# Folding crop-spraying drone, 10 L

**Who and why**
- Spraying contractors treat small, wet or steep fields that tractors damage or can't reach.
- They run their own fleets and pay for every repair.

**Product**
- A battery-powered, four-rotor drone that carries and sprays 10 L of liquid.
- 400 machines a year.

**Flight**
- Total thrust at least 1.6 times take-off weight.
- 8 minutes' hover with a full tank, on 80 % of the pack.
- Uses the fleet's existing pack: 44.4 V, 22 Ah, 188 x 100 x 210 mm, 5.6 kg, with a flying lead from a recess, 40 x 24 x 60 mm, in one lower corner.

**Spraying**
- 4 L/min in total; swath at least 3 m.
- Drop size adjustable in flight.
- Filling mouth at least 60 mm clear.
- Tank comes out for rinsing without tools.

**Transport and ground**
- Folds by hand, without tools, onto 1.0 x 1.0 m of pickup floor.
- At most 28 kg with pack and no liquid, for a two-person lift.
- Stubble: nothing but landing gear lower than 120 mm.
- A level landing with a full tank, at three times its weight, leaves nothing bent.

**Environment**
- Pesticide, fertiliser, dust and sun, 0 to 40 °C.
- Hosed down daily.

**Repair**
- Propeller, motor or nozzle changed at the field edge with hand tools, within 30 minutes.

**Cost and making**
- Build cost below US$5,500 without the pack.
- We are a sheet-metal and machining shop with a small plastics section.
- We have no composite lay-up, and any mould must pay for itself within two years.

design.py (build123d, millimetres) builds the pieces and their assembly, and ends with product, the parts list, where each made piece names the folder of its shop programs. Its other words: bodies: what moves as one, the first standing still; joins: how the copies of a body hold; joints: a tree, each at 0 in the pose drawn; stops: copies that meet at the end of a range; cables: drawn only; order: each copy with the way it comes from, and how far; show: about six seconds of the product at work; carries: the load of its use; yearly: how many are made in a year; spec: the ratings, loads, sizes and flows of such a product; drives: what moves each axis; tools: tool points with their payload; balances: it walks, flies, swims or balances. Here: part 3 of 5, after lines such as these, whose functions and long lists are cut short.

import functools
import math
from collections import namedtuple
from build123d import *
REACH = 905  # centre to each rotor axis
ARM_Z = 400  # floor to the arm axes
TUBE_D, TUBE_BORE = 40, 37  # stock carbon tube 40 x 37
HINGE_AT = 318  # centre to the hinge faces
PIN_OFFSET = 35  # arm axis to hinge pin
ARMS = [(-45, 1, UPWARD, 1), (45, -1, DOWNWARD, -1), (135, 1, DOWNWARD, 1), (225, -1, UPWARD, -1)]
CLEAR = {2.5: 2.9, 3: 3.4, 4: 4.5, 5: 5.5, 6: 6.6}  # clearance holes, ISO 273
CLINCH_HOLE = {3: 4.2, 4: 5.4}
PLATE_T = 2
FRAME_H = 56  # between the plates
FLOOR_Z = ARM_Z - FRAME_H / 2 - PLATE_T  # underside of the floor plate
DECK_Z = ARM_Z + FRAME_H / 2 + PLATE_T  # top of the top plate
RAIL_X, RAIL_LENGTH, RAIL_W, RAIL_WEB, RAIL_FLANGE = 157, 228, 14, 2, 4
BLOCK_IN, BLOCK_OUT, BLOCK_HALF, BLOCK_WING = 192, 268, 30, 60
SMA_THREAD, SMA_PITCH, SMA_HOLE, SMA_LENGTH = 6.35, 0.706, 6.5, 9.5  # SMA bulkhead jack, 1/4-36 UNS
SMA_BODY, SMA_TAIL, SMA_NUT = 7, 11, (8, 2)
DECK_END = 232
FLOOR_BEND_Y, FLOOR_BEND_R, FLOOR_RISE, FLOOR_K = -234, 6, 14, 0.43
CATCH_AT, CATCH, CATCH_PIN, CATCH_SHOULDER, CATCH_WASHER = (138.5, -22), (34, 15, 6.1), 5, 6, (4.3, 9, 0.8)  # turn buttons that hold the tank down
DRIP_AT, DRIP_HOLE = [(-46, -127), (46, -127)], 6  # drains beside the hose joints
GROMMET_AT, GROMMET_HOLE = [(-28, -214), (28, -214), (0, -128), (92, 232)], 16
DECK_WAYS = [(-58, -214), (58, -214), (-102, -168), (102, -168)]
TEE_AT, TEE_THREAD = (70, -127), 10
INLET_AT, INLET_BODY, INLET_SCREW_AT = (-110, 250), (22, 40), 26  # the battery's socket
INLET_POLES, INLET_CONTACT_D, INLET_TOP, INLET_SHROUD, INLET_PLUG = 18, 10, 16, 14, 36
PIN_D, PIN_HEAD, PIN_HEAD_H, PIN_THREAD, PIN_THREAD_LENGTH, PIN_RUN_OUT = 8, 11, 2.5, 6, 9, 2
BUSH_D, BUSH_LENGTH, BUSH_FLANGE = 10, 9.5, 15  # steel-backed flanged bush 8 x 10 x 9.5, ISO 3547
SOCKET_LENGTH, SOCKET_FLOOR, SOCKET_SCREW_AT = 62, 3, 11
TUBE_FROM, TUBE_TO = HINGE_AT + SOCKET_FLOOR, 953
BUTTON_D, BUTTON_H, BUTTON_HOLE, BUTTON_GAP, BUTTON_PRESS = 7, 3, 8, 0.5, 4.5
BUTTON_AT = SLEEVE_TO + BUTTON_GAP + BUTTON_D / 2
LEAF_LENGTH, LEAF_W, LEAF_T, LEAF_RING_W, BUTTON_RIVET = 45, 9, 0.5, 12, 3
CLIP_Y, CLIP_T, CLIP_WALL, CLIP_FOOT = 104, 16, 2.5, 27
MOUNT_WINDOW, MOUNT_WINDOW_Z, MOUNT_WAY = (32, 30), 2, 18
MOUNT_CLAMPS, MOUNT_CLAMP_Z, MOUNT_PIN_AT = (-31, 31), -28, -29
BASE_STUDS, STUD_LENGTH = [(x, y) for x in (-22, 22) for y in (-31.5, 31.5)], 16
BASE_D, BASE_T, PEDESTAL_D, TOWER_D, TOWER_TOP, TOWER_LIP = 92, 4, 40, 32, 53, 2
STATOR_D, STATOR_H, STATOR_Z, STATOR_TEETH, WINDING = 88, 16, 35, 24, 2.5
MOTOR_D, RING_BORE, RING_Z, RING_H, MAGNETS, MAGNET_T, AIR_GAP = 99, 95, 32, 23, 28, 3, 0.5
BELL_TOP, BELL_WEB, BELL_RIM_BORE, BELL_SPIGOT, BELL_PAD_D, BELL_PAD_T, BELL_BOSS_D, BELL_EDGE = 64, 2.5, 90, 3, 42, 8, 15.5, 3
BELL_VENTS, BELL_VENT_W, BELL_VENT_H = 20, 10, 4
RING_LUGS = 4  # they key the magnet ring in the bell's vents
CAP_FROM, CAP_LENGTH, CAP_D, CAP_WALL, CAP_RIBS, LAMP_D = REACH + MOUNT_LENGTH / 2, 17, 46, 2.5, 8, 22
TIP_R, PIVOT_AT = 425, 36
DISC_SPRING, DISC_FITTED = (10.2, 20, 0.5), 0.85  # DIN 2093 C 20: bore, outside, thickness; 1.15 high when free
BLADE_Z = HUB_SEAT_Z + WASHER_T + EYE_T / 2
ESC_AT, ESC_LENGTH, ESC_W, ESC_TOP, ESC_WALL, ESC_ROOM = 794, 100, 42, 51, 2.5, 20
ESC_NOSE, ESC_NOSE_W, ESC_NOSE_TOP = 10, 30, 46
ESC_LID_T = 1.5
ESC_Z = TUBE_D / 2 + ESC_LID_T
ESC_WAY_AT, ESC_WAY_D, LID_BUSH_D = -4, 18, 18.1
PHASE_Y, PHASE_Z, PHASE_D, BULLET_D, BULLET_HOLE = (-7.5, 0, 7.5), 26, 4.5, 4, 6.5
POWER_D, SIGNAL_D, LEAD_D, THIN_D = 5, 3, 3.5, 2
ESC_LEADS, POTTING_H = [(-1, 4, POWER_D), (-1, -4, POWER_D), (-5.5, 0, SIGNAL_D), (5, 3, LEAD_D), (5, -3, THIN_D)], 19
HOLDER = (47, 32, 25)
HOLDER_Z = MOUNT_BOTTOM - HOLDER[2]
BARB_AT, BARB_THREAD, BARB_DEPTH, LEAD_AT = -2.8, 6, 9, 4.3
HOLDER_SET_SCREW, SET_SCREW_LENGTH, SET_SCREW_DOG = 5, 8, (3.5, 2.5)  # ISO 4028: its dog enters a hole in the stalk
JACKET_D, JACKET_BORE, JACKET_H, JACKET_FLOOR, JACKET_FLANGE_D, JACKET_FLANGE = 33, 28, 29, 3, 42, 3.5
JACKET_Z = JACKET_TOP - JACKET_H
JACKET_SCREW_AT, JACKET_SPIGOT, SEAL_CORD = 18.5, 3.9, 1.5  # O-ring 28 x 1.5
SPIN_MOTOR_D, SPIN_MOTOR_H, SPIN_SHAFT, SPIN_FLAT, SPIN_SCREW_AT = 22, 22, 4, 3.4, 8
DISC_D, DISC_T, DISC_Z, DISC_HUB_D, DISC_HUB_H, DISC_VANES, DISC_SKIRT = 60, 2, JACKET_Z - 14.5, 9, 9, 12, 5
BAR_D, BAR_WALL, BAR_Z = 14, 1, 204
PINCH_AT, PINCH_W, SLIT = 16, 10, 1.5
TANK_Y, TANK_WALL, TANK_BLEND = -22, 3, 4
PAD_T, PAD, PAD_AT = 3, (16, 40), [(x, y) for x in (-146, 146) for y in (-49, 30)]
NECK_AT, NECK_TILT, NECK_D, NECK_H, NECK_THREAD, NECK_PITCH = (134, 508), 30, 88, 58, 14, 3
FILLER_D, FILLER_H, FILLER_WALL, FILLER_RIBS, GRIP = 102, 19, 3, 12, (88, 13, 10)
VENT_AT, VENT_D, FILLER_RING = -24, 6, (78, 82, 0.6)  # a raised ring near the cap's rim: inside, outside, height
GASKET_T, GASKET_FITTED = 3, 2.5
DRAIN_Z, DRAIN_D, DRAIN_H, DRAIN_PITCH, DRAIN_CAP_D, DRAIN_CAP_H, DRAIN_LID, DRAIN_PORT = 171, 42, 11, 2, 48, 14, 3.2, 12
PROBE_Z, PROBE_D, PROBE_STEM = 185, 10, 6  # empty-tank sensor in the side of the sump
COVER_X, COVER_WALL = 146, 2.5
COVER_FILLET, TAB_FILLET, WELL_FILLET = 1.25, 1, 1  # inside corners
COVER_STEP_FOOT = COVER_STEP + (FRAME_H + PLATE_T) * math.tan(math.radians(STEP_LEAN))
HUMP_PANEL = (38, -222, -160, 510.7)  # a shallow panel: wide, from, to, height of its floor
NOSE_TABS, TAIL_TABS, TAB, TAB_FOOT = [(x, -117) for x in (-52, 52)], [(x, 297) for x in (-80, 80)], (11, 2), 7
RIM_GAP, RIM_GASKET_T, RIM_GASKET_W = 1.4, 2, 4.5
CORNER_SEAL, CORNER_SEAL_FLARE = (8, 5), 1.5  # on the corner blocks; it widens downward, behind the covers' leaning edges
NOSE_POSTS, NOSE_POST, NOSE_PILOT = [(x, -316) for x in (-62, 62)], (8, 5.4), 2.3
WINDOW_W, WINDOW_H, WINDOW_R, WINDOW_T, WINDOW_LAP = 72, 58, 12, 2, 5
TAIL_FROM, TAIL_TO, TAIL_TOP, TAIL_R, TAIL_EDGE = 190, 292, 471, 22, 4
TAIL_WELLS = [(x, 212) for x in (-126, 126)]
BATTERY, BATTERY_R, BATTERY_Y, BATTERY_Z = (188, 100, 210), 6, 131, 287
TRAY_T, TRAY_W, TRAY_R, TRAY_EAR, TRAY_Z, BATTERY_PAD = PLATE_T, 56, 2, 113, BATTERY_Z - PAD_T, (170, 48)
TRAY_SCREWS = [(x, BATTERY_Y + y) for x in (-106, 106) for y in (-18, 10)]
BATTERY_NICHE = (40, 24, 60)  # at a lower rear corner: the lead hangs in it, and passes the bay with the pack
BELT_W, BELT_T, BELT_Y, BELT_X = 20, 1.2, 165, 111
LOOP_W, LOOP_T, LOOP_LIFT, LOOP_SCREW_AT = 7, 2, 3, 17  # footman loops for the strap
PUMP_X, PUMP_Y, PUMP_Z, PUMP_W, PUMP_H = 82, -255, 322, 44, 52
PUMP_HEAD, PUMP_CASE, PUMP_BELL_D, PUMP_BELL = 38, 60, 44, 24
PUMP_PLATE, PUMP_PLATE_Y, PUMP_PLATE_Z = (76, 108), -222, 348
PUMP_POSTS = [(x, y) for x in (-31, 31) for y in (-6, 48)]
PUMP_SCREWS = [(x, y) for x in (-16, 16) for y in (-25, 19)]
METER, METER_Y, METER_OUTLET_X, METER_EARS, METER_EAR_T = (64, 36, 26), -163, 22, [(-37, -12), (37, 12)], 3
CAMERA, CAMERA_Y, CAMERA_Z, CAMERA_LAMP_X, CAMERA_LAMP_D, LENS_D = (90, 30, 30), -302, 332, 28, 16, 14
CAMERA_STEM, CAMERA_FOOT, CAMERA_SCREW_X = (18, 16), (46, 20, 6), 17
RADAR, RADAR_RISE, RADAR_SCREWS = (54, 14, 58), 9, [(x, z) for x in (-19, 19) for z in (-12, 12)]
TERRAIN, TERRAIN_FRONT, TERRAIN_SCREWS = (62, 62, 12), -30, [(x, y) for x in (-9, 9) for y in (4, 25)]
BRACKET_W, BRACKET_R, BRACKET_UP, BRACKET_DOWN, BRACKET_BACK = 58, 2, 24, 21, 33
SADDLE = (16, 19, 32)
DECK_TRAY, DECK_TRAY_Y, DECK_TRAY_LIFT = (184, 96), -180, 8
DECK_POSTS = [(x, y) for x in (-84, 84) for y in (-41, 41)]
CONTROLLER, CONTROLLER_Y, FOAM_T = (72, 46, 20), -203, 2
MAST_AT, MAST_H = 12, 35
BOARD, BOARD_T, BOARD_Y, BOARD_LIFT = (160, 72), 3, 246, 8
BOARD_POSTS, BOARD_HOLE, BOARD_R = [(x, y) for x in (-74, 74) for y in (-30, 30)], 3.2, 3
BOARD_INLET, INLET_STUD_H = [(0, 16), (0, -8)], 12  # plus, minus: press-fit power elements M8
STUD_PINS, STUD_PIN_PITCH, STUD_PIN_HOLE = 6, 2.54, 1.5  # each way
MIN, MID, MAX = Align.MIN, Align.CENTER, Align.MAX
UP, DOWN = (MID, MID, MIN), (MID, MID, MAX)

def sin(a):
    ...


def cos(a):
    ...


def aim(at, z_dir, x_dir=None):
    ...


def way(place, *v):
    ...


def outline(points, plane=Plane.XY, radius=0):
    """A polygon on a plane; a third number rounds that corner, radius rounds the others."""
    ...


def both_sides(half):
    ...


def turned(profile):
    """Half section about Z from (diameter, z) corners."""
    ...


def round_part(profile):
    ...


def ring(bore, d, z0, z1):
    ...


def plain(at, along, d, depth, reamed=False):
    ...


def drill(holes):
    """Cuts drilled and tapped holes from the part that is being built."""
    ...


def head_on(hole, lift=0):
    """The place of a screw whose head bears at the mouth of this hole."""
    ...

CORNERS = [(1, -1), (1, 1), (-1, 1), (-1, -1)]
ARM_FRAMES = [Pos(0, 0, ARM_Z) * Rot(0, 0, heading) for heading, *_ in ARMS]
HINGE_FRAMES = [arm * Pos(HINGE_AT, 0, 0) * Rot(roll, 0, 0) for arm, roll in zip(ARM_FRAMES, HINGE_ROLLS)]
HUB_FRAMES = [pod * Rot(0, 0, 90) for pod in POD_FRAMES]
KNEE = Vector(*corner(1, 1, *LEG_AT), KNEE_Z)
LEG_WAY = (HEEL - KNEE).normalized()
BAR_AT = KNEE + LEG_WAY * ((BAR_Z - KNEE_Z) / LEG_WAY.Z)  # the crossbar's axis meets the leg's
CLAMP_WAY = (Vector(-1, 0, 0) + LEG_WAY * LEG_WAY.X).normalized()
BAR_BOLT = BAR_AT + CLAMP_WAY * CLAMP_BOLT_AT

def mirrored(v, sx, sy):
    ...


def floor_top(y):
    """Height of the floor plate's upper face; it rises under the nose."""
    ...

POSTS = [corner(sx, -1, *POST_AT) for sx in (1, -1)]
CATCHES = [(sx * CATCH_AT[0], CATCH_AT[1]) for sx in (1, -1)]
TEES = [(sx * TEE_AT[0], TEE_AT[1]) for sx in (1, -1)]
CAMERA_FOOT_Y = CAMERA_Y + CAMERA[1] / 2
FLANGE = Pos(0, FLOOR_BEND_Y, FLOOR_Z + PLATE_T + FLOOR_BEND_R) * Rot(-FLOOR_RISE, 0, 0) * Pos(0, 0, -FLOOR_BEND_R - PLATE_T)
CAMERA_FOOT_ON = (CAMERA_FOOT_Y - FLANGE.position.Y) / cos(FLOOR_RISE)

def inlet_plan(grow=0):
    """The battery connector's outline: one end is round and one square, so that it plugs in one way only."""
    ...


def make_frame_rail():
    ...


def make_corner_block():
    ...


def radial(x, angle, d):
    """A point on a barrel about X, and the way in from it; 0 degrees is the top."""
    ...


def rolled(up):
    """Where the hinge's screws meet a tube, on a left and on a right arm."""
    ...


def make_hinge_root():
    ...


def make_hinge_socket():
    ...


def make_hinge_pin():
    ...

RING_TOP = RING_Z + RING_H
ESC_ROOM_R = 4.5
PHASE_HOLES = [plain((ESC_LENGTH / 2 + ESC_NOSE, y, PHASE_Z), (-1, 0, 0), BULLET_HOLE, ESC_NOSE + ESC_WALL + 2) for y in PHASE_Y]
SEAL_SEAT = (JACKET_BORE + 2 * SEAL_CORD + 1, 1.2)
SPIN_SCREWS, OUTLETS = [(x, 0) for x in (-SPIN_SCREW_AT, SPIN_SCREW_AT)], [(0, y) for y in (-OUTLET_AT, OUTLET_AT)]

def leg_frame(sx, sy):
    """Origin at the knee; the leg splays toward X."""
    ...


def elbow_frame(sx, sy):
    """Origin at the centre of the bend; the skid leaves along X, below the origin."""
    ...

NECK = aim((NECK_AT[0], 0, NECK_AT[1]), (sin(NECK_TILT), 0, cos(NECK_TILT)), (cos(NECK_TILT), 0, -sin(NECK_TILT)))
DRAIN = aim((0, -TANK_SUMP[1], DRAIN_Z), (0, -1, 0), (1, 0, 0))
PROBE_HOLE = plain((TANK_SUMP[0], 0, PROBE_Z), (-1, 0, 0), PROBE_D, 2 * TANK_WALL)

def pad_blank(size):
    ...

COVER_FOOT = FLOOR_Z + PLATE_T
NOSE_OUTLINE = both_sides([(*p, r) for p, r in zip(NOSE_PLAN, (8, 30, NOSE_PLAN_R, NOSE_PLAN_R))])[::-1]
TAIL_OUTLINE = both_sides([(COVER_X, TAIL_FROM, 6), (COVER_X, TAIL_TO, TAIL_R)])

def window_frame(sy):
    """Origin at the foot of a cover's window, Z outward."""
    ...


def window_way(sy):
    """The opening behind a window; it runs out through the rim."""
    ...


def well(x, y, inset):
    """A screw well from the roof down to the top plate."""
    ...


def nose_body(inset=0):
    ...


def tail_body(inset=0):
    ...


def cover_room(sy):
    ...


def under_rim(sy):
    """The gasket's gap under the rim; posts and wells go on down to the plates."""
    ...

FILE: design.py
def cover_tabs(places, z):
    """Screw tabs behind a cover, each on a round foot."""
    with BuildPart() as tabs:
        with BuildSketch(Plane.XY.offset(z + RIM_GAP)):
            with Locations([(x, y - 1.5) for x, y in places]):
                add(outline(both_sides([(TAB[0] / 2, -TAB[0] / 2), (TAB[0] / 2, TAB[0] / 2, 2)])))
        extrude(amount=TAB[1])
        with Locations([(*p, z) for p in places]):
            Cylinder(TAB_FOOT / 2, RIM_GAP, align=UP)
            Cylinder(CLEAR[3] / 2, RIM_GAP + TAB[1], align=UP, mode=Mode.SUBTRACT)
    return tabs.part


NOSE_HOLES = [plain((x, y, floor_top(y)), tuple(way(FLANGE, 0, 0, 1)), NOSE_PILOT, 9) for x, y in NOSE_POSTS]


def make_nose_canopy(holes=NOSE_HOLES):
    wide, front, rear, floor = HUMP_PANEL
    with BuildPart() as shell:
        add(nose_body())
        add([cover_room(-1), under_rim(-1), window_way(-1)], mode=Mode.SUBTRACT)
        add(cover_tabs(NOSE_TABS, DECK_Z))
        fillet(shell.edges(Select.NEW).group_by(Axis.Z)[-1], TAB_FILLET)
        with BuildSketch(Plane.XY.offset(floor)):
            with Locations((0, (front + rear) / 2)):
                RectangleRounded(wide, rear - front, 3)
        extrude(amount=COVER_WALL, taper=-20, mode=Mode.SUBTRACT)
        drill(holes)
    return shell.part


def make_tail_cover():
    with BuildPart() as shell:
        add(tail_body())
        add([cover_room(1), under_rim(1), window_way(1), *[well(*p, 0) for p in TAIL_WELLS]], mode=Mode.SUBTRACT)
        add(cover_tabs(TAIL_TABS, COVER_FOOT))
        fillet(shell.edges(Select.NEW).group_by(Axis.Z)[-1], TAB_FILLET)
        with Locations([(*p, DECK_Z) for p in TAIL_WELLS]):
            Cylinder(CLEAR[3] / 2, 3 * COVER_WALL, mode=Mode.SUBTRACT)
    return shell.part


def rim_gasket_blank(plan, inset, y_from, y_to):
    """A band along a cover's outline."""
    with BuildSketch() as shape:
        for band, mode in ((inset, Mode.ADD), (inset + RIM_GASKET_W, Mode.SUBTRACT)):
            add(offset(outline(plan), -band, mode=Mode.PRIVATE), mode=mode)
        with Locations((0, (y_from + y_to) / 2)):
            Rectangle(3 * COVER_X, abs(y_to - y_from), mode=Mode.INTERSECT)
    return shape.sketch


def deck_gasket_blank(sy):
    return rim_gasket_blank(NOSE_OUTLINE if sy < 0 else TAIL_OUTLINE, 0.5, 0, sy * DECK_END)


def floor_gasket_blank(sy):
    on_flange = [(x, (y - FLANGE.position.Y) / cos(FLOOR_RISE), r) for x, y, r in NOSE_OUTLINE]
    return rim_gasket_blank(on_flange, 0.1, 0, -COVER_X) if sy < 0 else rim_gasket_blank(TAIL_OUTLINE, 0.1, COVER_STEP_FOOT, TAIL_TO)


def rim_gasket(blank):
    with BuildPart() as gasket:
        extrude(blank, RIM_GASKET_T, dir=(0, 0, 1))
    return gasket.part


def make_nose_deck_gasket():
    return rim_gasket(deck_gasket_blank(-1))


def make_nose_floor_gasket():
    return rim_gasket(floor_gasket_blank(-1))


def make_tail_deck_gasket():
    return rim_gasket(deck_gasket_blank(1))


def make_tail_floor_gasket():
    return rim_gasket(floor_gasket_blank(1))


def corner_seal_blank():
    half, high = CORNER_SEAL[0] / 2, FRAME_H / 2
    return outline([(-half, -high), (half + CORNER_SEAL_FLARE, -high), (half, high), (-half, high)])


def make_corner_seal():
    with BuildPart() as seal:
        extrude(corner_seal_blank(), CORNER_SEAL[1])
    return seal.part


def window_blank():
    return outline(both_sides([(WINDOW_W / 2, 0), (WINDOW_W / 2, WINDOW_H, WINDOW_R)]))


def make_window():
    with BuildPart() as window:
        extrude(window_blank(), WINDOW_T)
    return window.part


# ================================================================ trays and brackets
TRAY_HALF = BATTERY[0] / 2 + 1
TRAY_HOLES = [(x, y - BATTERY_Y) for x, y in TRAY_SCREWS]


def make_battery_tray():
    t, r = TRAY_T, TRAY_R
    upper = [(TRAY_HALF, TRAY_Z, r), (TRAY_HALF, FLOOR_Z, r + t), (TRAY_EAR, FLOOR_Z)]
    lower = [(TRAY_HALF + t, TRAY_Z - t, r + t), (TRAY_HALF + t, FLOOR_Z - t, r), (TRAY_EAR, FLOOR_Z - t)]
    half = lower + upper[::-1]
    with BuildPart() as tray:
        extrude(outline(both_sides(half), Plane.XZ), TRAY_W / 2, both=True)
        with Locations([(*p, FLOOR_Z) for p in TRAY_HOLES]):
            Cylinder(CLEAR[4] / 2, 4 * t, mode=Mode.SUBTRACT)
    return tray.part


def make_battery_pad():
    with BuildPart() as pad:
        extrude(pad_blank(BATTERY_PAD), PAD_T)
    return pad.part


def avionics_tray_blank():
    with BuildSketch() as shape:
        RectangleRounded(*DECK_TRAY, 6)
        with Locations(DECK_POSTS):
            Circle(CLEAR[3] / 2, mode=Mode.SUBTRACT)
        with Locations((0, MAST_AT)):
            Circle(CLINCH_HOLE[3] / 2, mode=Mode.SUBTRACT)
        with Locations([(x, y - DECK_TRAY_Y + 2) for x, y in DECK_WAYS[:2]]):
            RectangleRounded(30, 22, 6, mode=Mode.SUBTRACT)
    return shape.sketch


def make_avionics_tray():
    with BuildPart() as tray:
        extrude(avionics_tray_blank(), PLATE_T)
    return tray.part


def controller_pad_blank():
    with BuildSketch() as shape:
        RectangleRounded(CONTROLLER[0] - 6, CONTROLLER[1] - 6, 3)
    return shape.sketch


def make_controller_pad():
    with BuildPart() as pad:
        extrude(controller_pad_blank(), FOAM_T)
    return pad.part


def pump_plate_blank():
    with BuildSketch() as shape:
        RectangleRounded(*PUMP_PLATE, 5)
        with Locations(PUMP_POSTS + PUMP_SCREWS):
            Circle(CLEAR[3] / 2, mode=Mode.SUBTRACT)
        with Locations((0, -3)):
            RectangleRounded(36, 30, 6, mode=Mode.SUBTRACT)
        with Locations((0, -PUMP_PLATE[1] / 2)):
            RectangleRounded(48, 30, 5, mode=Mode.SUBTRACT)
    return shape.sketch


def make_pump_plate():
    with BuildPart() as plate:
        extrude(pump_plate_blank(), PLATE_T)
    return plate.part


# Bracket, saddles and radars stand about the crossbar's axis, and look toward -Y.
SADDLE_HALF = SADDLE[1] / 2
BRACKET_FACE = -SADDLE_HALF - PLATE_T
RADAR_HOLES = [plain((x, BRACKET_FACE, z), (0, 1, 0), CLEAR[3], PLATE_T + 1) for x, z in RADAR_SCREWS]


def make_radar_bracket():
    t, r, back = PLATE_T, BRACKET_R, -SADDLE_HALF
    side = [(back - t, BRACKET_UP), (back - t, -BRACKET_DOWN, r + t), (BRACKET_BACK, -BRACKET_DOWN), (BRACKET_BACK, t - BRACKET_DOWN), (back, t - BRACKET_DOWN, r), (back, BRACKET_UP)]
    with BuildPart() as bracket:
        extrude(outline(side, Plane.YZ), BRACKET_W / 2, both=True)
        drill(RADAR_HOLES)
        drill([plain((x, y, -BRACKET_DOWN), (0, 0, 1), CLEAR[3], t + 1) for x, y in TERRAIN_SCREWS])
    return bracket.part


SADDLE_HOLES = [plain((0, SADDLE_HALF, z), (0, -1, 0), CLEAR[3], SADDLE[1] + 1) for x, z in RADAR_SCREWS if x > 0]


def saddle_section(slit=True):
    with BuildSketch(Plane.YZ) as shape:
        RectangleRounded(SADDLE[1], SADDLE[2], 1)
        Circle(BAR_D / 2 + 0.03, mode=Mode.SUBTRACT)
        if slit:
            Rectangle(SLIT, SADDLE[2], align=(MID, MIN), mode=Mode.SUBTRACT)
    return shape.sketch


def make_bar_saddle():
    with BuildPart() as saddle:
        extrude(saddle_section(), SADDLE[0] / 2, both=True)
        drill(SADDLE_HOLES)
    return saddle.part


CAMERA_FACE = aim((0, CAMERA_Y, CAMERA_Z), (0, -1, 0), (1, 0, 0))
CAMERA_SEAT = FLANGE * Pos(0, CAMERA_FOOT_ON, 0)
CAMERA_EYES = [(-CAMERA_LAMP_X, 2, CAMERA_LAMP_D), (CAMERA_LAMP_X, 2, CAMERA_LAMP_D), (0, -2, LENS_D)]


def make_camera_housing():
    with BuildPart() as housing:
        with BuildSketch(Plane(CAMERA_FACE)):
            SlotOverall(CAMERA[0], CAMERA[2])
        extrude(amount=-CAMERA[1])
        fillet(housing.edges().group_by(Axis.Y)[0], 2)
        with Locations((0, CAMERA_FOOT_Y, CAMERA_Z + CAMERA[2] / 2 - 1)):
            Box(CAMERA[0] / 2 + 8, CAMERA_STEM[1] + 4, 8, align=UP)
            Box(*CAMERA_STEM, 60, align=UP)
        split(bisect_by=Plane(CAMERA_SEAT), keep=Keep.BOTTOM)
        with Locations(CAMERA_SEAT):
            Box(*CAMERA_FOOT, align=DOWN)
            with Locations((-CAMERA_SCREW_X, 0), (CAMERA_SCREW_X, 0)):
                Cylinder(2, 3 * CAMERA_FOOT[2], mode=Mode.SUBTRACT)  # for heat-set inserts
        with BuildSketch(Plane(CAMERA_FACE).offset(-12)):  # room for the leads
            SlotOverall(CAMERA[0] - 6, CAMERA[2] - 6)
        extrude(amount=15 - CAMERA[1], mode=Mode.SUBTRACT)
        with Locations((0, CAMERA_FOOT_Y + 0.5, CAMERA_Z)):
            Cylinder(4, 70, align=UP, mode=Mode.SUBTRACT)
        for x, z, d in CAMERA_EYES:
            with Locations(CAMERA_FACE * Pos(x, z, 0)):
                Cylinder(d / 2 + 0.1, 13, align=DOWN, mode=Mode.SUBTRACT)
    return housing.part

def make_distribution_board():
    with BuildPart() as board:
        with BuildSketch():
            RectangleRounded(*BOARD, BOARD_R)
            with Locations(BOARD_POSTS):
                Circle(BOARD_HOLE / 2, mode=Mode.SUBTRACT)
            with Locations(BOARD_INLET), GridLocations(STUD_PIN_PITCH, STUD_PIN_PITCH, STUD_PINS, STUD_PINS):
                Circle(STUD_PIN_HOLE / 2, mode=Mode.SUBTRACT)
        extrude(amount=BOARD_T)
    return board.part


# ================================================================ bought: fasteners
CAP_HEADS = {2.5: (4.5, 2.5, 2), 3: (5.5, 3, 2.5), 4: (7, 4, 3), 6: (10, 6, 5)}  # ISO 4762: head, height, key
BUTTON_HEADS = {2.5: (4.7, 1.4, 1.5), 3: (5.7, 1.65, 2), 4: (7.6, 2.2, 2.5), 5: (9.5, 2.75, 3), 6: (10.5, 3.3, 4)}  # ISO 7380
LOCK_NUTS = {3: (5.5, 2.4, 4), 4: (7, 3.2, 5), 6: (10, 5.2, 7)}  # ISO 10511: across flats, hexagon, height
CLINCH_BODIES, CLINCH_SHANK = {3: (6.3, 1.5), 4: (7.9, 2)}, 0.9


def make_blade_spring():
    """As fitted, standing on its rim."""
    (bore, d, t), land = DISC_SPRING, 0.6
    return round_part([(d - land, 0), (d, 0), (d, t), (bore + land, DISC_FITTED), (bore, DISC_FITTED), (bore, DISC_FITTED - t)])


def screw(d, length, head, key):
    top = head[-1][1]
    with BuildPart() as part:
        revolve(turned([(0, -length), (0.77 * d, -length), (d, 0.12 * d - length), *head, (0, top)]), Axis.Z)
        with BuildSketch(Plane.XY.offset(top)):
            RegularPolygon(key / 2, 6, major_radius=False)
        extrude(amount=-0.35 * d, mode=Mode.SUBTRACT)
    return part.part


@functools.cache
def cap_screw(d, length):
    head, high, key = CAP_HEADS[d]
    return screw(d, length, [(d, 0), (head, 0), (head, 0.9 * high), (0.9 * head, high)], key)


@functools.cache
def button_screw(d, length):
    head, high, key = BUTTON_HEADS[d]
    return screw(d, length, [(d, 0), (head, 0), (head, 0.15 * high), (0.82 * head, 0.6 * high), (0.45 * head, high)], key)


def make_stalk_screw():
    """The origin is at the shoulder behind the dog."""
    dog, long = SET_SCREW_DOG
    return screw(dog, long, [(dog, 0), (HOLDER_SET_SCREW, 0), (HOLDER_SET_SCREW, SET_SCREW_LENGTH - long)], 2.5)


def make_catch_screw():
    """Shoulder screw 5 x 6, M4; the origin is where the shoulder seats."""
    return screw(4, 8, [(4, -2), (3, -2), (3, 0), (CATCH_PIN, 0), (CATCH_PIN, CATCH_SHOULDER), (9, CATCH_SHOULDER), (9, CATCH_SHOULDER + 3.6), (8.2, CATCH_SHOULDER + 4)], 2.5)


def make_base_stud():
    return round_part([(0, 0), (4, 0), (4, STUD_LENGTH - 0.5), (3.1, STUD_LENGTH), (0, STUD_LENGTH)])


TAPPING_HEADS = {2.9: (5.5, 2.4), 4.2: (8, 3.5)}


def tapping_screw(d, length):
    head, high = TAPPING_HEADS[d]
    return round_part([(0, -length), (0.2 * d, -length), (d, 0.8 * d - length), (d, 0), (head, 0), (head, 0.57 * high), (0.65 * head, high), (0, high)])


def hex_nut(d, flats, high, collar=0):
    with BuildPart() as nut:
        with BuildSketch():
            RegularPolygon(flats / 2, 6, major_radius=False)
        extrude(amount=high)
        if collar:
            Cylinder(0.46 * flats, collar, align=UP)
        Cylinder(d / 2, max(high, collar), align=UP, mode=Mode.SUBTRACT)
    return nut.part


@functools.cache
def lock_nut(d):
    return hex_nut(d, *LOCK_NUTS[d])


@functools.cache
def clinch_nut(d):
    body, high = CLINCH_BODIES[d]
    return round_part([(d, -CLINCH_SHANK), (CLINCH_HOLE[d], -CLINCH_SHANK), (CLINCH_HOLE[d], 0), (body, 0), (body, high), (d, high)])


STUD, STANDOFF_THREAD = 6, 6.5


@functools.cache
def standoff(length):
    with BuildPart() as post:
        with BuildSketch():
            RegularPolygon(2.75, 6, major_radius=False)
        extrude(amount=length)
        Cylinder(1.5, STUD, align=DOWN)
        with Locations((0, 0, length)):
            Cylinder(1.5, STANDOFF_THREAD, align=DOWN, mode=Mode.SUBTRACT)
    return post.part


def grommet(holes):
    with BuildPart() as rubber:
        revolve(turned([(0, 2), (18, 2), (19.5, 1), (19.5, 0), (GROMMET_HOLE, 0), (GROMMET_HOLE, -PLATE_T), (19.5, -PLATE_T), (19.5, -PLATE_T - 1), (18, -PLATE_T - 2), (0, -PLATE_T - 2)]), Axis.Z)
        for x, y, d in holes:
            with Locations((x, y)):
                Cylinder(d / 2, GROMMET_HOLE, mode=Mode.SUBTRACT)
    return rubber.part


def make_drip_valve():
    return round_part([(3, 0.6), (9, 0.6), (9, 0), (DRIP_HOLE, 0), (DRIP_HOLE, -PLATE_T), (DRIP_HOLE + 1.4, -PLATE_T), (DRIP_HOLE - 2, -7), (1.5, -7)])


# Bushes and plugs for the leads
def make_lid_bush():
    return round_part([(ESC_WAY_D - 2, 1), (ESC_WAY_D + 2, 1), (ESC_WAY_D + 2, 0), (LID_BUSH_D, 0), (LID_BUSH_D, -ESC_LID_T), (ESC_WAY_D, -ESC_LID_T), (ESC_WAY_D, -5), (ESC_WAY_D - 2, -5)])


BULLET_BODY, BULLET_SOCKET, BULLET_PIN, BULLET_BOOT = BULLET_HOLE - 0.1, 16, 10, 7  # the potting bonds the sockets in


def make_phase_socket():
    return round_part([(BULLET_D, 1), (BULLET_HOLE + 0.5, 1), (BULLET_HOLE + 0.5, 0), (BULLET_BODY, 0), (BULLET_BODY, -BULLET_SOCKET), (0, -BULLET_SOCKET), (0, -BULLET_PIN), (BULLET_D, -BULLET_PIN)])


def make_phase_plug():
    return round_part([(0, 1 - BULLET_PIN), (BULLET_D - 1, 1 - BULLET_PIN), (BULLET_D + 0.04, 2 - BULLET_PIN), (BULLET_D + 0.04, 1), (5.8, 1), (5.8, BULLET_BOOT), (0, BULLET_BOOT)])


NOZZLE_PLUG, JOINER_TAIL, JOINT_Z = (6, 26), 11, HOLDER_Z + HOLDER[2] / 2 - 3


def make_nozzle_plug():
    d, half = NOZZLE_PLUG[0], NOZZLE_PLUG[1] / 2
    return round_part([(0, half), (d - 1.5, half), (d, half - 4), (d, 0.3), (d - 1, 0), (d, -0.3), (d, 4 - half), (d - 1.5, -half), (0, -half)])


def make_hose_joiner():
    half = [(7, 0), (7, 1), *barb(6, JOINER_TAIL, 1), (4, JOINER_TAIL + 1)]
    return round_part(half + [(d, -z) for d, z in half[:0:-1]])


def make_antenna_jack():
    """Right-angle bulkhead jack; the origin lies on the plate's inner face, and the lead leaves along X."""
    with BuildPart() as jack:
        Box(SMA_BODY, SMA_BODY, SMA_BODY, align=DOWN)
        Cylinder(SMA_THREAD / 2, SMA_LENGTH, align=UP)
        with Locations(aim((0, 0, -SMA_BODY / 2), (1, 0, 0))):
            Cylinder(1.8, SMA_TAIL, align=UP)
    return jack.part


def make_hinge_bush():
    return round_part([(PIN_D, 1), (BUSH_FLANGE, 1), (BUSH_FLANGE, 0), (BUSH_D, 0), (BUSH_D, 1 - BUSH_LENGTH), (PIN_D, 1 - BUSH_LENGTH)])


LEAF_ROOT, LEAF_Z = BUTTON_AT - LEAF_LENGTH, -TUBE_BORE / 2


def make_button_spring():
    """A split ring that grips the tube's bore, and the leaf that carries the button."""
    with BuildPart() as spring:
        with BuildSketch(Plane.YZ.offset(LEAF_ROOT - LEAF_RING_W)):
            Circle(TUBE_BORE / 2 + 0.02)
            Circle(TUBE_BORE / 2 - LEAF_T, mode=Mode.SUBTRACT)
            Rectangle(LEAF_W, TUBE_BORE, align=(MID, MIN), mode=Mode.SUBTRACT)
        extrude(amount=LEAF_RING_W)
        with BuildSketch(Plane.YZ.offset(LEAF_ROOT)):
            Circle(TUBE_BORE / 2)
            Circle(TUBE_BORE / 2 - LEAF_T, mode=Mode.SUBTRACT)
            Rectangle(LEAF_W, TUBE_BORE, align=(MID, MAX), mode=Mode.INTERSECT)
        extrude(amount=LEAF_LENGTH + LEAF_W / 2 + 1)
        with Locations((BUTTON_AT, 0, LEAF_Z)):
            Cylinder(BUTTON_RIVET / 2, 4 * LEAF_T, mode=Mode.SUBTRACT)
    return spring.part


def make_lock_button():
    tip, seat = -TUBE_D / 2 - BUTTON_H, LEAF_Z + LEAF_T + 0.15
    return round_part([(0, seat + 0.6), (BUTTON_RIVET + 1.5, seat + 0.6), (BUTTON_RIVET + 1.5, seat), (BUTTON_RIVET, seat), (BUTTON_RIVET, LEAF_Z), (BUTTON_D, LEAF_Z), (BUTTON_D, tip + 1), (BUTTON_D - 2, tip), (0, tip)])


def o_ring(bore):
    with BuildPart() as seal:
        Torus((bore + SEAL_CORD) / 2, SEAL_CORD / 2)
    return seal.part


TIE_W, TIE_T, TIE_HEAD = 2.5, 1, (3.6, 5, 4.7)


def cable_tie(d):
    """Round a tube, and a signal lead that lies beside it toward X."""
    r, lead = d / 2, SIGNAL_D / 2
    turn = math.degrees(math.acos((r - lead) / (r + lead)))
    with BuildPart() as tie:
        with BuildSketch():
            for grow, mode in ((TIE_T, Mode.ADD), (0, Mode.SUBTRACT)):
                for x, radius in ((0, r), (r + lead, lead)):
                    with Locations((x, 0)):
                        Circle(radius + grow, mode=mode)
                flank = [(x + (radius + grow) * cos(turn), (radius + grow) * sin(turn)) for x, radius in ((r + lead, lead), (0, r))]
                Polygon(*flank, *[(x, -y) for x, y in flank[::-1]], align=None, mode=mode)
        extrude(amount=TIE_W / 2, both=True)
        with Locations((-r - TIE_T / 2, 0)):
            Box(*TIE_HEAD, align=(MAX, MID, MID))
    return tie.part


# ================================================================ bought: arms and drives
def arm_tube(up):
    with BuildPart() as tube:
        with BuildSketch(Plane.YZ.offset(TUBE_FROM)):
            Circle(TUBE_D / 2)
            Circle(TUBE_BORE / 2, mode=Mode.SUBTRACT)
        extrude(amount=TUBE_TO - TUBE_FROM)
        drill([plain(*radial(HINGE_AT + SOCKET_SCREW_AT, a, TUBE_D), 4.1, 3) for a in rolled(up)] + [plain(*radial(HINGE_AT + BUTTON_AT, 180, TUBE_D), BUTTON_HOLE, 3)])
        drill([plain(*radial(REACH + MOUNT_PIN_AT, 90, TUBE_D), 4.1, 3), plain(*radial(ESC_AT + ESC_WAY_AT, 0, TUBE_D), ESC_WAY_D, 6), plain(*radial(REACH, 180, TUBE_D), MOUNT_WAY, 6)])
    return tube.part


def make_stator():
    hub, yoke_in, yoke_out, shoe = PEDESTAL_D, 54, 62, STATOR_D - 4  # spoked laminations
    with BuildPart() as stator:
        with BuildSketch(Plane.XY.offset(STATOR_Z)):
            Circle(STATOR_D / 2)
            Circle(shoe / 2, mode=Mode.SUBTRACT)
            with PolarLocations(STATOR_D / 2, STATOR_TEETH, start_angle=180 / STATOR_TEETH):
                Rectangle(6, 2, mode=Mode.SUBTRACT)
            Circle(yoke_out / 2)
            Circle(yoke_in / 2, mode=Mode.SUBTRACT)
            for spoke in (0, 60, 120):
                Rectangle(yoke_in + 2, 4, rotation=spoke)
            Circle(hub / 2)
            Circle(TOWER_D / 2, mode=Mode.SUBTRACT)
        extrude(amount=STATOR_H)
        with Locations((0, 0, STATOR_Z + STATOR_H / 2)), PolarLocations((yoke_out + shoe) / 4, STATOR_TEETH):
            Box((shoe - yoke_out) / 2 + 1, 7.2, STATOR_H + 2 * WINDING)  # coils
    return stator.part


def make_magnet_ring():
    with BuildPart() as rotor:
        with BuildSketch(Plane.XY.offset(STATOR_Z)):
            Circle(RING_BORE / 2 + 0.5)
            Circle(STATOR_D / 2 + AIR_GAP, mode=Mode.SUBTRACT)
            with PolarLocations(STATOR_D / 2 + 1, MAGNETS):
                Rectangle(2 * MAGNET_T - 1.4, 2, mode=Mode.SUBTRACT)
        extrude(amount=STATOR_H)
        add(ring(RING_BORE, MOTOR_D, RING_Z, RING_TOP))
        with Locations((0, 0, RING_TOP)), PolarLocations(RING_BORE / 2 - 0.5, RING_LUGS):
            Box(3, BELL_VENT_W - 0.1, BELL_SPIGOT, align=DOWN)
    return rotor.part


ESC_ROOF = ESC_Z + ESC_ROOM
ESC_PADS = ESC_ROOF - 3.6


@functools.cache
def make_controller_board():
    with BuildPart() as board:  # board, capacitors and processor
        with Locations((0, 0, ESC_ROOF - 2)):
            Box(88, 33, 1.6, align=DOWN)
            with GridLocations(12, 16, 6, 2):
                Box(9, 10, 2, align=UP)  # transistors, against the case's roof
        with Locations((-30, -8, ESC_PADS - 5.8), (-30, 8, ESC_PADS - 5.8)):
            Cylinder(6, 24, rotation=(0, 90, 0))
        with Locations((25, 0, ESC_PADS)):
            Box(10, 10, 1.4, align=DOWN)
        with Locations([(ESC_LENGTH / 2 + ESC_NOSE - BULLET_SOCKET, y, ESC_PADS) for y in PHASE_Y]):
            Box(1.5, 5, ESC_PADS - PHASE_Z + 2.5, align=(MAX, MID, MAX))  # bars to the phase sockets
    return board.part


def make_potting():
    with BuildPart() as resin:
        with BuildSketch(Plane.XY.offset(ESC_ROOF)):
            RectangleRounded(ESC_LENGTH - 2 * ESC_WALL, ESC_W - 2 * ESC_WALL, ESC_ROOM_R)
        extrude(amount=-POTTING_H)
        add(make_controller_board(), mode=Mode.SUBTRACT)
        with Locations([head_on(h) for h in PHASE_HOLES]):
            Cylinder(BULLET_BODY / 2 + 0.02, BULLET_SOCKET, align=DOWN, mode=Mode.SUBTRACT)
        for x, y, d in ESC_LEADS:
            with Locations((ESC_WAY_AT + x, y, ESC_PADS)):
                Cylinder(d / 2 + 0.05, POTTING_H, align=DOWN, mode=Mode.SUBTRACT)
    return resin.part


def make_arm_lamp():
    inside = -COVER_WALL
    return round_part([(0, inside - 2), (LAMP_D + 4, inside - 2), (LAMP_D + 4, inside), (LAMP_D, inside), (LAMP_D, 0.5), (LAMP_D - 6, 1.5), (0, 1.5)])


def barb(d, length, z=0):
    """Corners of a hose tail that starts at z and ends at its tip."""
    return [(d, z), (d, z + length * 0.35), (d + 1, z + length * 0.35), (d, z + length * 0.65), (d + 1, z + length * 0.65), (d - 0.6, z + length)]


BARB_LENGTH = 15


def make_nozzle_barb():
    with BuildPart() as fitting:
        add(hex_nut(3.5, 8, 4))
        revolve(turned([(3.5, -6), (BARB_THREAD, -6), (BARB_THREAD, 2), *barb(6, BARB_LENGTH - 4, 4), (3.5, BARB_LENGTH)]), Axis.Z)
    return fitting.part


SPIN_FOOT = JACKET_Z + JACKET_FLOOR
SPIN_TOP = SPIN_FOOT + SPIN_MOTOR_H
SPIN_ROTOR = (11, SPIN_FOOT + 5, SPIN_TOP - 3)


def make_nozzle_motor():
    with BuildPart() as case:
        with Locations((0, 0, SPIN_FOOT)):
            Cylinder(SPIN_MOTOR_D / 2, SPIN_MOTOR_H, align=UP)
            Cylinder(4.95, JACKET_FLOOR - 0.5, align=DOWN)
            with Locations(SPIN_SCREWS):
                Cylinder(1.25, 4.5, align=UP, mode=Mode.SUBTRACT)
            Cylinder(SPIN_SHAFT / 2 + 0.02, 2 * SPIN_MOTOR_H - 2, mode=Mode.SUBTRACT)
        add(ring(0, SPIN_ROTOR[0] + 0.5, SPIN_ROTOR[1] - 0.05, SPIN_ROTOR[2] + 0.05), mode=Mode.SUBTRACT)
    return case.part


def make_nozzle_rotor():
    d, low, high = SPIN_ROTOR
    with BuildPart() as rotor:
        revolve(turned([(0, DISC_Z - 5), (3, DISC_Z - 5), (3, DISC_Z + 0.3), (SPIN_SHAFT, DISC_Z + 0.3), (SPIN_SHAFT, low), (d, low), (d, high), (SPIN_SHAFT, high), (SPIN_SHAFT, high + 1.5), (0, high + 1.5)]), Axis.Z)
        with Locations((SPIN_FLAT - SPIN_SHAFT / 2, 0, DISC_Z + 0.3)):
            Box(2, SPIN_SHAFT, DISC_HUB_H - 0.3, align=(MIN, MID, MIN), mode=Mode.SUBTRACT)
    return rotor.part


# ================================================================ bought: spray circuit
PUMP_PORT, PUMP_TAIL = (29, -26, -14), 18
PUMP_AXLE = 8
PUMP_BACK = aim((0, PUMP_CASE, 0), (0, 1, 0))


def make_pump():
    """The inlet, toward -X, takes hose of 8 mm bore, and the outlet 6 mm."""
    with BuildPart() as pump:
        for width, height, z, forward in ((PUMP_W, PUMP_H, 0, -PUMP_CASE), (PUMP_W - 2, 40, -5, 12), (PUMP_W - 10, 30, -9, PUMP_HEAD)):  # crank case, diaphragm plate, valve head
            with BuildSketch(Plane.XZ):
                with Locations((0, z)):
                    RectangleRounded(width, height, 4)
            extrude(amount=forward)
        with Locations([(s * PUMP_W / 2, y, z) for s in (1, -1) for y in (17, 43) for z in (-8, 9)]):
            Box(5, 20, 9, mode=Mode.SUBTRACT)
        with Locations((0, -PUMP_HEAD, -11)):
            Cylinder(6, 3, rotation=(90, 0, 0))
        for s, hose, bore in ((1, 6, 4), (-1, 8, 5)):
            with Locations(aim((0, *PUMP_PORT[1:]), (s, 0, 0))):  # port elbows
                Cylinder(6, PUMP_PORT[0] + 5.5, align=UP)
            tail_on((s * PUMP_PORT[0], *PUMP_PORT[1:]), (0, 1, 0), hose, PUMP_TAIL, bore)
        with Locations(PUMP_BACK):
            Cylinder(PUMP_BELL_D / 2 - 4, PUMP_BELL - 5, align=UP)  # stator
            Cylinder(PUMP_AXLE / 2 + 0.02, 2 * PUMP_BELL + 20, mode=Mode.SUBTRACT)
        with Locations([(x, y + PUMP_PLATE_Y - PUMP_Y, PUMP_H / 2) for x, y in PUMP_SCREWS]):
            Cylinder(1.5, 8, align=DOWN, mode=Mode.SUBTRACT)
    return pump.part


def make_pump_rotor():
    inner, end = PUMP_BELL_D - 7, PUMP_BELL - 3
    return round_part([(0, -PUMP_BELL - 9), (PUMP_AXLE, -PUMP_BELL - 9), (PUMP_AXLE, end), (inner, end), (inner, 1), (PUMP_BELL_D, 1), (PUMP_BELL_D, PUMP_BELL - 2), (PUMP_BELL_D - 4, PUMP_BELL), (0, PUMP_BELL)])


def tail_on(at, along, d, length, bore):
    """A barbed hose tail on the part that is being built."""
    revolve(aim(at, along) * turned([(bore, 0), *barb(d, length), (bore, length)]), Axis(at, along))


TAIL_LENGTH = 12
METER_Z = -METER[2] / 2


def make_flow_meter():
    with BuildPart() as meter:
        Box(*METER, align=DOWN)
        fillet(meter.edges().filter_by(Axis.Z), 4)
        for s in (1, -1):
            tail_on((s * METER[0] / 2, 0, METER_Z), (s, 0, 0), 6, TAIL_LENGTH, 4)
            tail_on((s * METER_OUTLET_X, 0, -METER[2]), (0, 0, -1), 6, TAIL_LENGTH, 4)
        with BuildSketch():
            for x, y in METER_EARS:
                SlotCenterPoint((0.8 * x, y), (x, y), 9)
            with Locations(METER_EARS):
                Circle(CLEAR[3] / 2, mode=Mode.SUBTRACT)
        extrude(amount=-METER_EAR_T)
    return meter.part


SPLITTER_Z, SPLITTER_W = (11, 23), 14


def make_bulkhead_splitter():
    with BuildPart() as fitting:
        Box(SPLITTER_W, SPLITTER_W, 30, align=UP)
        fillet(fitting.edges().filter_by(Axis.Z), 3)
        Cylinder(TEE_THREAD / 2, 8, align=DOWN)
        tail_on((0, 0, -8), (0, 0, -1), 6, TAIL_LENGTH, 4)
        for z in SPLITTER_Z:
            tail_on((SPLITTER_W / 2, 0, z), (1, 0, 0), 6, TAIL_LENGTH, 4)
            with Locations(aim((0, 0, z), (1, 0, 0))):
                Cylinder(1.9, SPLITTER_W, align=UP, mode=Mode.SUBTRACT)
        with Locations((0, 0, -8)):
            Cylinder(2.2, SPLITTER_Z[1] + 12, align=UP, mode=Mode.SUBTRACT)
    return fitting.part


COUPLING_D, COUPLING_TOP, COUPLING_BORE, COUPLING_DEPTH, COUPLING_LATCH = 16, 17.5, 10, 9.5, 14  # it stays inside the belly's outline
OUTLET_FORK, OUTLET_HALF = COUPLING_TOP + 6.5, 7


def make_tank_coupling():
    """Its valve shuts when the tee is drawn."""
    floor, latch = COUPLING_TOP - COUPLING_DEPTH, COUPLING_LATCH
    bore = [(COUPLING_BORE + 1, COUPLING_TOP), (COUPLING_BORE, COUPLING_TOP - 0.5), (COUPLING_BORE, latch), (COUPLING_BORE + 1.2, latch), (COUPLING_BORE + 1.2, latch - 2), (COUPLING_BORE, latch - 2), (COUPLING_BORE, floor), (7, floor), (7, -7)]
    with BuildPart() as fitting:
        add(Pos(0, 0, DRAIN_LID) * hex_nut(COUPLING_BORE, 19, 4))
        add(ring(0, DRAIN_PORT + 4, DRAIN_LID, DRAIN_LID + SEAL_SEAT[1]), mode=Mode.SUBTRACT)  # seat of its O-ring
        revolve(turned([(DRAIN_PORT, -7), (DRAIN_PORT, DRAIN_LID + 2), (COUPLING_D, DRAIN_LID + 2), (COUPLING_D, COUPLING_TOP), *bore]), Axis.Z)
    return fitting.part


def make_outlet_tee():
    tip, stem = COUPLING_TOP - COUPLING_DEPTH, COUPLING_BORE - 0.05
    with BuildPart() as fitting:
        revolve(turned([(0, tip), (stem - 1, tip), (stem, tip + 0.5), (stem, COUPLING_LATCH - 1.8), (stem + 0.8, COUPLING_LATCH - 0.1), (stem, COUPLING_LATCH - 0.1), (stem, OUTLET_FORK), (0, OUTLET_FORK)]), Axis.Z)
        with Locations((0, 0, OUTLET_FORK)):
            Box(2 * OUTLET_HALF, 13, 13)
            Cylinder(3.2, 2 * OUTLET_HALF, rotation=(0, 90, 0), mode=Mode.SUBTRACT)
            Cylinder(3.5, OUTLET_FORK, align=DOWN, mode=Mode.SUBTRACT)
        for s in (1, -1):
            tail_on((s * OUTLET_HALF, 0, OUTLET_FORK), (s, 0, 0), 8, TAIL_LENGTH, 6)
    return fitting.part


PROBE_SOCKET, PROBE_PLUG_END = (8, 8, 15), 28  # connector M8 x 1: thread, from, to


def make_level_sensor():
    d, start, end = PROBE_SOCKET
    return round_part([(0, -12), (PROBE_STEM, -9), (PROBE_STEM, 2), (16, 2), (16, start), (d, start), (d, end), (0, end)])


def make_sensor_plug():
    d, start, end = PROBE_SOCKET
    return round_part([(d, start), (11, start), (11, end + 2), (9, end + 2), (6, PROBE_PLUG_END), (0, PROBE_PLUG_END), (0, end + 1), (d, end + 1)])


def make_sensor_bush():
    bore, seat = PROBE_STEM - 0.4, PROBE_D + 0.4
    return round_part([(bore, 2), (15, 2), (15, 0), (seat, 0), (seat, -TANK_WALL - 0.5), (seat + 1.2, -TANK_WALL - 0.5), (seat - 2, -TANK_WALL - 3), (bore, -TANK_WALL - 3)])


def make_strainer():
    # Basket in the sump
    with BuildPart() as basket:
        revolve(turned([(DRAIN_PORT, 0), (24, 0), (24, -8), (22, -45), (0, -45), (0, -43.5), (19, -43.5), (20, -8), (DRAIN_PORT, -8)]), Axis.Z)
        with Locations((0, 0, -26)), PolarLocations(10, 6):
            Box(6, 5, 28, mode=Mode.SUBTRACT)  # windows of the mesh
    return basket.part


def make_vent_valve():
    top = FILLER_WALL + 1
    return round_part([(1.5, top + 1), (12, top + 1), (12, top), (VENT_D, top), (VENT_D, 0), (VENT_D + 1.4, 0), (VENT_D - 2, -5), (1.5, -5)])


# ================================================================ bought: supply, sensors and avionics
def cased_unit(length, width, height, plugs=(), holes=()):
    """A cased unit standing on z = 0, with plug bays in its sides and tapped holes."""
    with BuildPart() as unit:
        with BuildSketch():
            RectangleRounded(length, width, 3)
        extrude(amount=height)
        chamfer(unit.edges().group_by(Axis.Z)[-1], 1)
        for x, y in plugs:
            with Locations((x, y, height / 2)):
                Box(*((6, 9) if abs(x) == length / 2 else (9, 6)), 5, mode=Mode.SUBTRACT)
        for x, y in holes:
            with Locations((x, y)):
                Cylinder(1.5, 8, align=UP, mode=Mode.SUBTRACT)
    return unit.part


POWER_MODULE, HUB_UNIT, UNIT_AT = (56, 38, 15), (56, 42, 14), (52, -157)
RADIO, RECEIVER, NOSE_UNIT_AT = (60, 48, 22), (60, 44, 16), (62, -38)
PUCK_D, PUCK_H = 52, 14
POST_H, WHIP_H = 60, 112
STATUS_LAMP = (24, 24, 6)


def make_flight_controller():
    w = CONTROLLER[0] / 2
    return cased_unit(*CONTROLLER, plugs=[(x, y) for x in (-w, w) for y in (-13, 0, 13)])


def make_power_module():
    return cased_unit(*POWER_MODULE, plugs=[(-POWER_MODULE[0] / 2, 0), (POWER_MODULE[0] / 2, 12), (-4, -POWER_MODULE[1] / 2)])


def make_can_hub():
    return cased_unit(*HUB_UNIT, plugs=[(x, y) for x in (-HUB_UNIT[0] / 2, HUB_UNIT[0] / 2) for y in (-12, 0, 12)] + [(x, -HUB_UNIT[1] / 2) for x in (-6, 6, 18)])


def make_radio():
    with BuildPart() as radio:
        add(cased_unit(*RADIO, plugs=[(x, RADIO[1] / 2) for x in (-18, 0, 18)]))
        with BuildSketch(Plane.XY.offset(RADIO[2])):  # fan well
            Circle(16)
            Circle(6, mode=Mode.SUBTRACT)
            for blade in (0, 60, 120):
                Rectangle(34, 2, rotation=blade, mode=Mode.SUBTRACT)
        extrude(amount=-7, mode=Mode.SUBTRACT)
    return radio.part


def make_receiver():
    return cased_unit(*RECEIVER, plugs=[(x, RECEIVER[1] / 2) for x in (-18, 0, 18)])


def make_compass():
    return round_part([(0, -STUD), (3, -STUD), (3, 0), (PUCK_D, 0), (PUCK_D, PUCK_H - 5), (PUCK_D - 10, PUCK_H), (0, PUCK_H)])


SMA_END = SMA_LENGTH - PLATE_T + 1
SMA_PLUG = [(0, SMA_END), (SMA_THREAD, SMA_END), (SMA_THREAD, SMA_NUT[1] + 0.3), (9.6, SMA_NUT[1] + 0.3), (9.6, 0)]  # in an antenna's foot, over the jack's nut


def make_antenna_post():
    return round_part([*SMA_PLUG, (31, 0), (31, 9), (29, 11), (22, 11), (22, 25), (18.5, 26), (18, POST_H - 1), (16, POST_H), (0, POST_H)])


def make_whip():
    return round_part([*SMA_PLUG, (12, 0), (12, 9), (7.5, 11), (3, WHIP_H), (0, WHIP_H)])


def make_obstacle_radar():
    return cased_unit(RADAR[0], RADAR[2], RADAR[1], holes=[(x, z - RADAR_RISE) for x, z in RADAR_SCREWS])


TERRAIN_Y = TERRAIN_FRONT + TERRAIN[1] / 2


def make_terrain_radar():
    return cased_unit(*TERRAIN, holes=[(x, TERRAIN_Y - y) for x, y in TERRAIN_SCREWS])


def lens_unit(d):
    return round_part([(0, -11), (d, -11), (d, 0), (d - 3, 1.2), (0, 1.8)])


def make_battery():
    length, width, height = BATTERY
    with BuildPart() as pack:
        with BuildSketch():
            RectangleRounded(length, width, BATTERY_R)
        extrude(amount=height)
        chamfer(pack.edges().filter_by(Plane.XY), 3)
        with Locations((0, 0, 70)), GridLocations(18, width, 9, 2):
            Box(4, 3, 120, mode=Mode.SUBTRACT)  # cooling flutes
        with Locations((-length / 2, width / 2)):
            Box(*BATTERY_NICHE, align=(MIN, MAX, MIN), mode=Mode.SUBTRACT)
        with Locations((0, 0, height)):  # grip well with its bar, over the centre of mass
            Box(110, 44, 22, align=DOWN, mode=Mode.SUBTRACT)
            Box(110, 14, 7, align=DOWN)
    return pack.part


def make_battery_strap():
    """Over the pack, round a loop on each side, and back on itself."""
    side, top, t = BATTERY[0] / 2, BATTERY_Z + BATTERY[2], BELT_T
    near, far, under = BELT_X - LOOP_W / 2, BELT_X + LOOP_W / 2, DECK_Z + LOOP_LIFT
    on_strand = lambda share, lift: (near + (side + t - near) * share + lift, under + (top - 2.6 - under) * share)
    inner = [(side - 3, top), (side, top - 3), (near - t, under), (near - t, under - t), (far + t, under - t), (far + t, under + LOOP_T + 0.7), on_strand(0.3, t + 0.3), on_strand(0.7, t + 0.1)]
    outer = [on_strand(0.7, 0.1), on_strand(0.29, 0.1), (far, under + LOOP_T + 0.1), (far, under), (near, under), on_strand(1, 0), (side - 2.5, top + t)]
    with BuildPart() as strap:
        extrude(outline(both_sides(inner + outer), Plane.XZ), BELT_W / 2, both=True)
    return strap.part


def make_strap_loop():
    gap, end = BELT_W / 2 + 0.5, LOOP_SCREW_AT + 4
    half = [(gap, LOOP_LIFT), (gap, 0), (end, 0), (end, LOOP_T), (gap + LOOP_T, LOOP_T), (gap + LOOP_T, LOOP_LIFT + LOOP_T, 1.5)]
    with BuildPart() as loop:
        extrude(outline(both_sides(half), Plane.YZ), LOOP_W / 2, both=True)
        with Locations((0, -LOOP_SCREW_AT), (0, LOOP_SCREW_AT)):
            Cylinder(CLEAR[3] / 2, 3 * LOOP_T, mode=Mode.SUBTRACT)
    return loop.part


INLET_FLANGE, INLET_FLOOR, INLET_CATCH_Z = 6, 6, -9
INLET_CONTACTS = [(0, s * INLET_POLES / 2, INLET_FLOOR) for s in (1, -1)]


def make_battery_socket():
    with BuildPart() as socket:
        extrude(Pos(0, 0, -INLET_SHROUD) * inlet_plan(), INLET_SHROUD + INLET_TOP, dir=(0, 0, 1))
        with BuildSketch():
            RectangleRounded(INLET_BODY[0] + 6, 2 * INLET_SCREW_AT + 9, 6)
            with Locations((0, -INLET_SCREW_AT), (0, INLET_SCREW_AT)):
                Circle(1.5, mode=Mode.SUBTRACT)
        extrude(amount=INLET_FLANGE)
        extrude(Pos(0, 0, INLET_FLOOR) * inlet_plan(-2), INLET_SHROUD + INLET_FLOOR, dir=(0, 0, -1), mode=Mode.SUBTRACT)
        with Locations(INLET_CONTACTS):
            Cylinder(INLET_CONTACT_D / 2, INLET_SHROUD + 2, align=DOWN)
        with Locations((-INLET_BODY[0] / 2, 0, INLET_CATCH_Z)):  # the latch drops in here
            Box(2, 11, 5, align=UP, mode=Mode.SUBTRACT)
    return socket.part


def make_battery_plug():
    x, z, root = -INLET_BODY[0] / 2, INLET_CATCH_Z + 0.1, 4 - INLET_PLUG
    latch = [(x, root), (x - 2, root), (x - 2, z + 4), (x - 0.5, z + 4), (x + 0.7, z + 0.8), (x + 0.7, z), (x - 0.5, z), (x - 0.5, root + 4), (x, root + 4)]
    with BuildPart() as plug:
        extrude(Pos(0, 0, -INLET_SHROUD) * inlet_plan(), INLET_PLUG - INLET_SHROUD, dir=(0, 0, -1))
        extrude(Pos(0, 0, -INLET_SHROUD) * inlet_plan(-2.1), INLET_SHROUD + INLET_FLOOR - 0.5, dir=(0, 0, 1))
        extrude(outline(latch, Plane.XZ), 5, both=True)
        with Locations(INLET_CONTACTS):
            Cylinder(INLET_CONTACT_D / 2, INLET_SHROUD + 3, align=DOWN, mode=Mode.SUBTRACT)
    return plug.part


# ================================================================ where the pieces stand
FLIP = Rot(180, 0, 0)
FLOOR_TOP = FLOOR_Z + PLATE_T
SIDES = (1, -1)
FRONT, REAR = (0, 3), (1, 2)
BLOCK_FRAMES = [arm * Rot(90 - 90 * side, 0, 0) for arm, (_, side, _, _) in zip(ARM_FRAMES, ARMS)]
SEAL_FRAMES = [arm * aim((BLOCK_OUT - CORNER_SEAL[0] / 2, -side * BLOCK_WING + CORNER_SEAL[1] * (side < 0), 0), (0, -1, 0), (1, 0, 0)) for arm, (_, side, _, _) in zip(ARM_FRAMES, ARMS)]
PIN_FRAMES = [hinge * Pos(0, PIN_OFFSET, 0) * Rot(90 - 90 * side, 0, 0) for hinge, (_, side, _, _) in zip(HINGE_FRAMES, ARMS)]
CLIP_FRAMES = [aim((sx * RAIL_X, -sy * CLIP_Y, ARM_Z), (0, sx * sy, 0), (sx, 0, 0)) for sx, sy in CORNERS]
BLADE_FRAMES = [hub * Rot(0, 0, a) * Pos(PIVOT_AT, 0, BLADE_Z) for hub in HUB_FRAMES for a in (0, 180)]
CAP_FRAMES = [arm * aim((CAP_FROM, 0, 0), (1, 0, 0), (0, 0, -1)) for arm in ARM_FRAMES]
LEG_FRAMES = [leg_frame(sx, sy) for sx, sy in CORNERS]
ELBOW_FRAMES = [elbow_frame(sx, sy) for sx, sy in CORNERS]
CLAMP_FRAMES = [aim(mirrored(BAR_AT, sx, sy), mirrored(LEG_WAY, sx, sy), mirrored(CLAMP_WAY, sx, sy)) for sx, sy in CORNERS]

BAR_FRAMES = [Rot(0, 0, a) * Pos(0, BAR_BOLT.Y, BAR_BOLT.Z) for a in (180, 0)]
RADAR_FRAMES = [Rot(0, 0, a) * Pos(0, -BAR_BOLT.Y, BAR_BOLT.Z) for a in (0, 180)]
PUMP_FRAMES = [Pos(sx * PUMP_X, PUMP_Y, PUMP_Z) for sx in SIDES]
TANK = Pos(0, TANK_Y, 0)
FILLER = TANK * NECK * Pos(0, 0, NECK_H + GASKET_FITTED)
OUTLET = TANK * DRAIN * Pos(0, 0, DRAIN_H + GASKET_FITTED)
TRAY_TOP = DECK_Z + DECK_TRAY_LIFT + PLATE_T
BOARD_AT = Pos(0, BOARD_Y, FLOOR_TOP + BOARD_LIFT)
SPLITTERS = [Pos(x, y, FLOOR_TOP) * Rot(0, 0, 0 if x > 0 else 180) for x, y in TEES]
RADIO_AT, RECEIVER_AT = [FLANGE * Pos(sx * NOSE_UNIT_AT[0], NOSE_UNIT_AT[1], PLATE_T) for sx in SIDES]
POWER_AT, CAN_AT = [Pos(sx * UNIT_AT[0], UNIT_AT[1], TRAY_TOP) for sx in (-1, 1)]
CONTROLLER_AT = Pos(0, CONTROLLER_Y, TRAY_TOP + FOAM_T)
MAST = Pos(0, DECK_TRAY_Y + MAST_AT, TRAY_TOP)
LEVEL_AT = TANK * aim(PROBE_HOLE.at, (1, 0, 0))
STATUS_FRAMES = [window_frame(sy) * Pos(0, WINDOW_H / 2, 0) * FLIP for sy in (-1, 1)]
LEAD_SIDE = {sy: mirrored(CLAMP_WAY, 1, sy) for sy in (-1, 1)}  # the radar leads run down the inner side of the legs at +X
LEG_TIES = [aim(mirrored(KNEE + LEG_WAY * 70, 1, sy), mirrored(LEG_WAY, 1, sy), LEAD_SIDE[sy]) for sy in (-1, 1)]
BAR_TIES = [frame * aim((-sy * 1.6 * RADAR[0], 0, 0), (1, 0, 0), (0, 0, 1)) for sy, frame in zip((-1, 1), RADAR_FRAMES)]
INLET = Pos(*INLET_AT, FLOOR_TOP)
JACK_FRAMES = [aim((*p, ARM_Z + s * FRAME_H / 2), (0, 0, s), way(BLOCK_FRAMES[k], 0, -1, 0)) for s in (-1, 1) for p, k in zip(POSTS, FRONT)]
CATCH_FRAMES = [Pos(*p, FLOOR_Z) for p in CATCHES]
BUTTON_FRAMES = [arm * Pos(HINGE_AT, 0, 0) for arm in ARM_FRAMES]


if __name__ == "__main__":
    rail, block, root, socket, pin = make_frame_rail(), make_corner_block(), make_hinge_root(), make_hinge_socket(), make_hinge_pin()
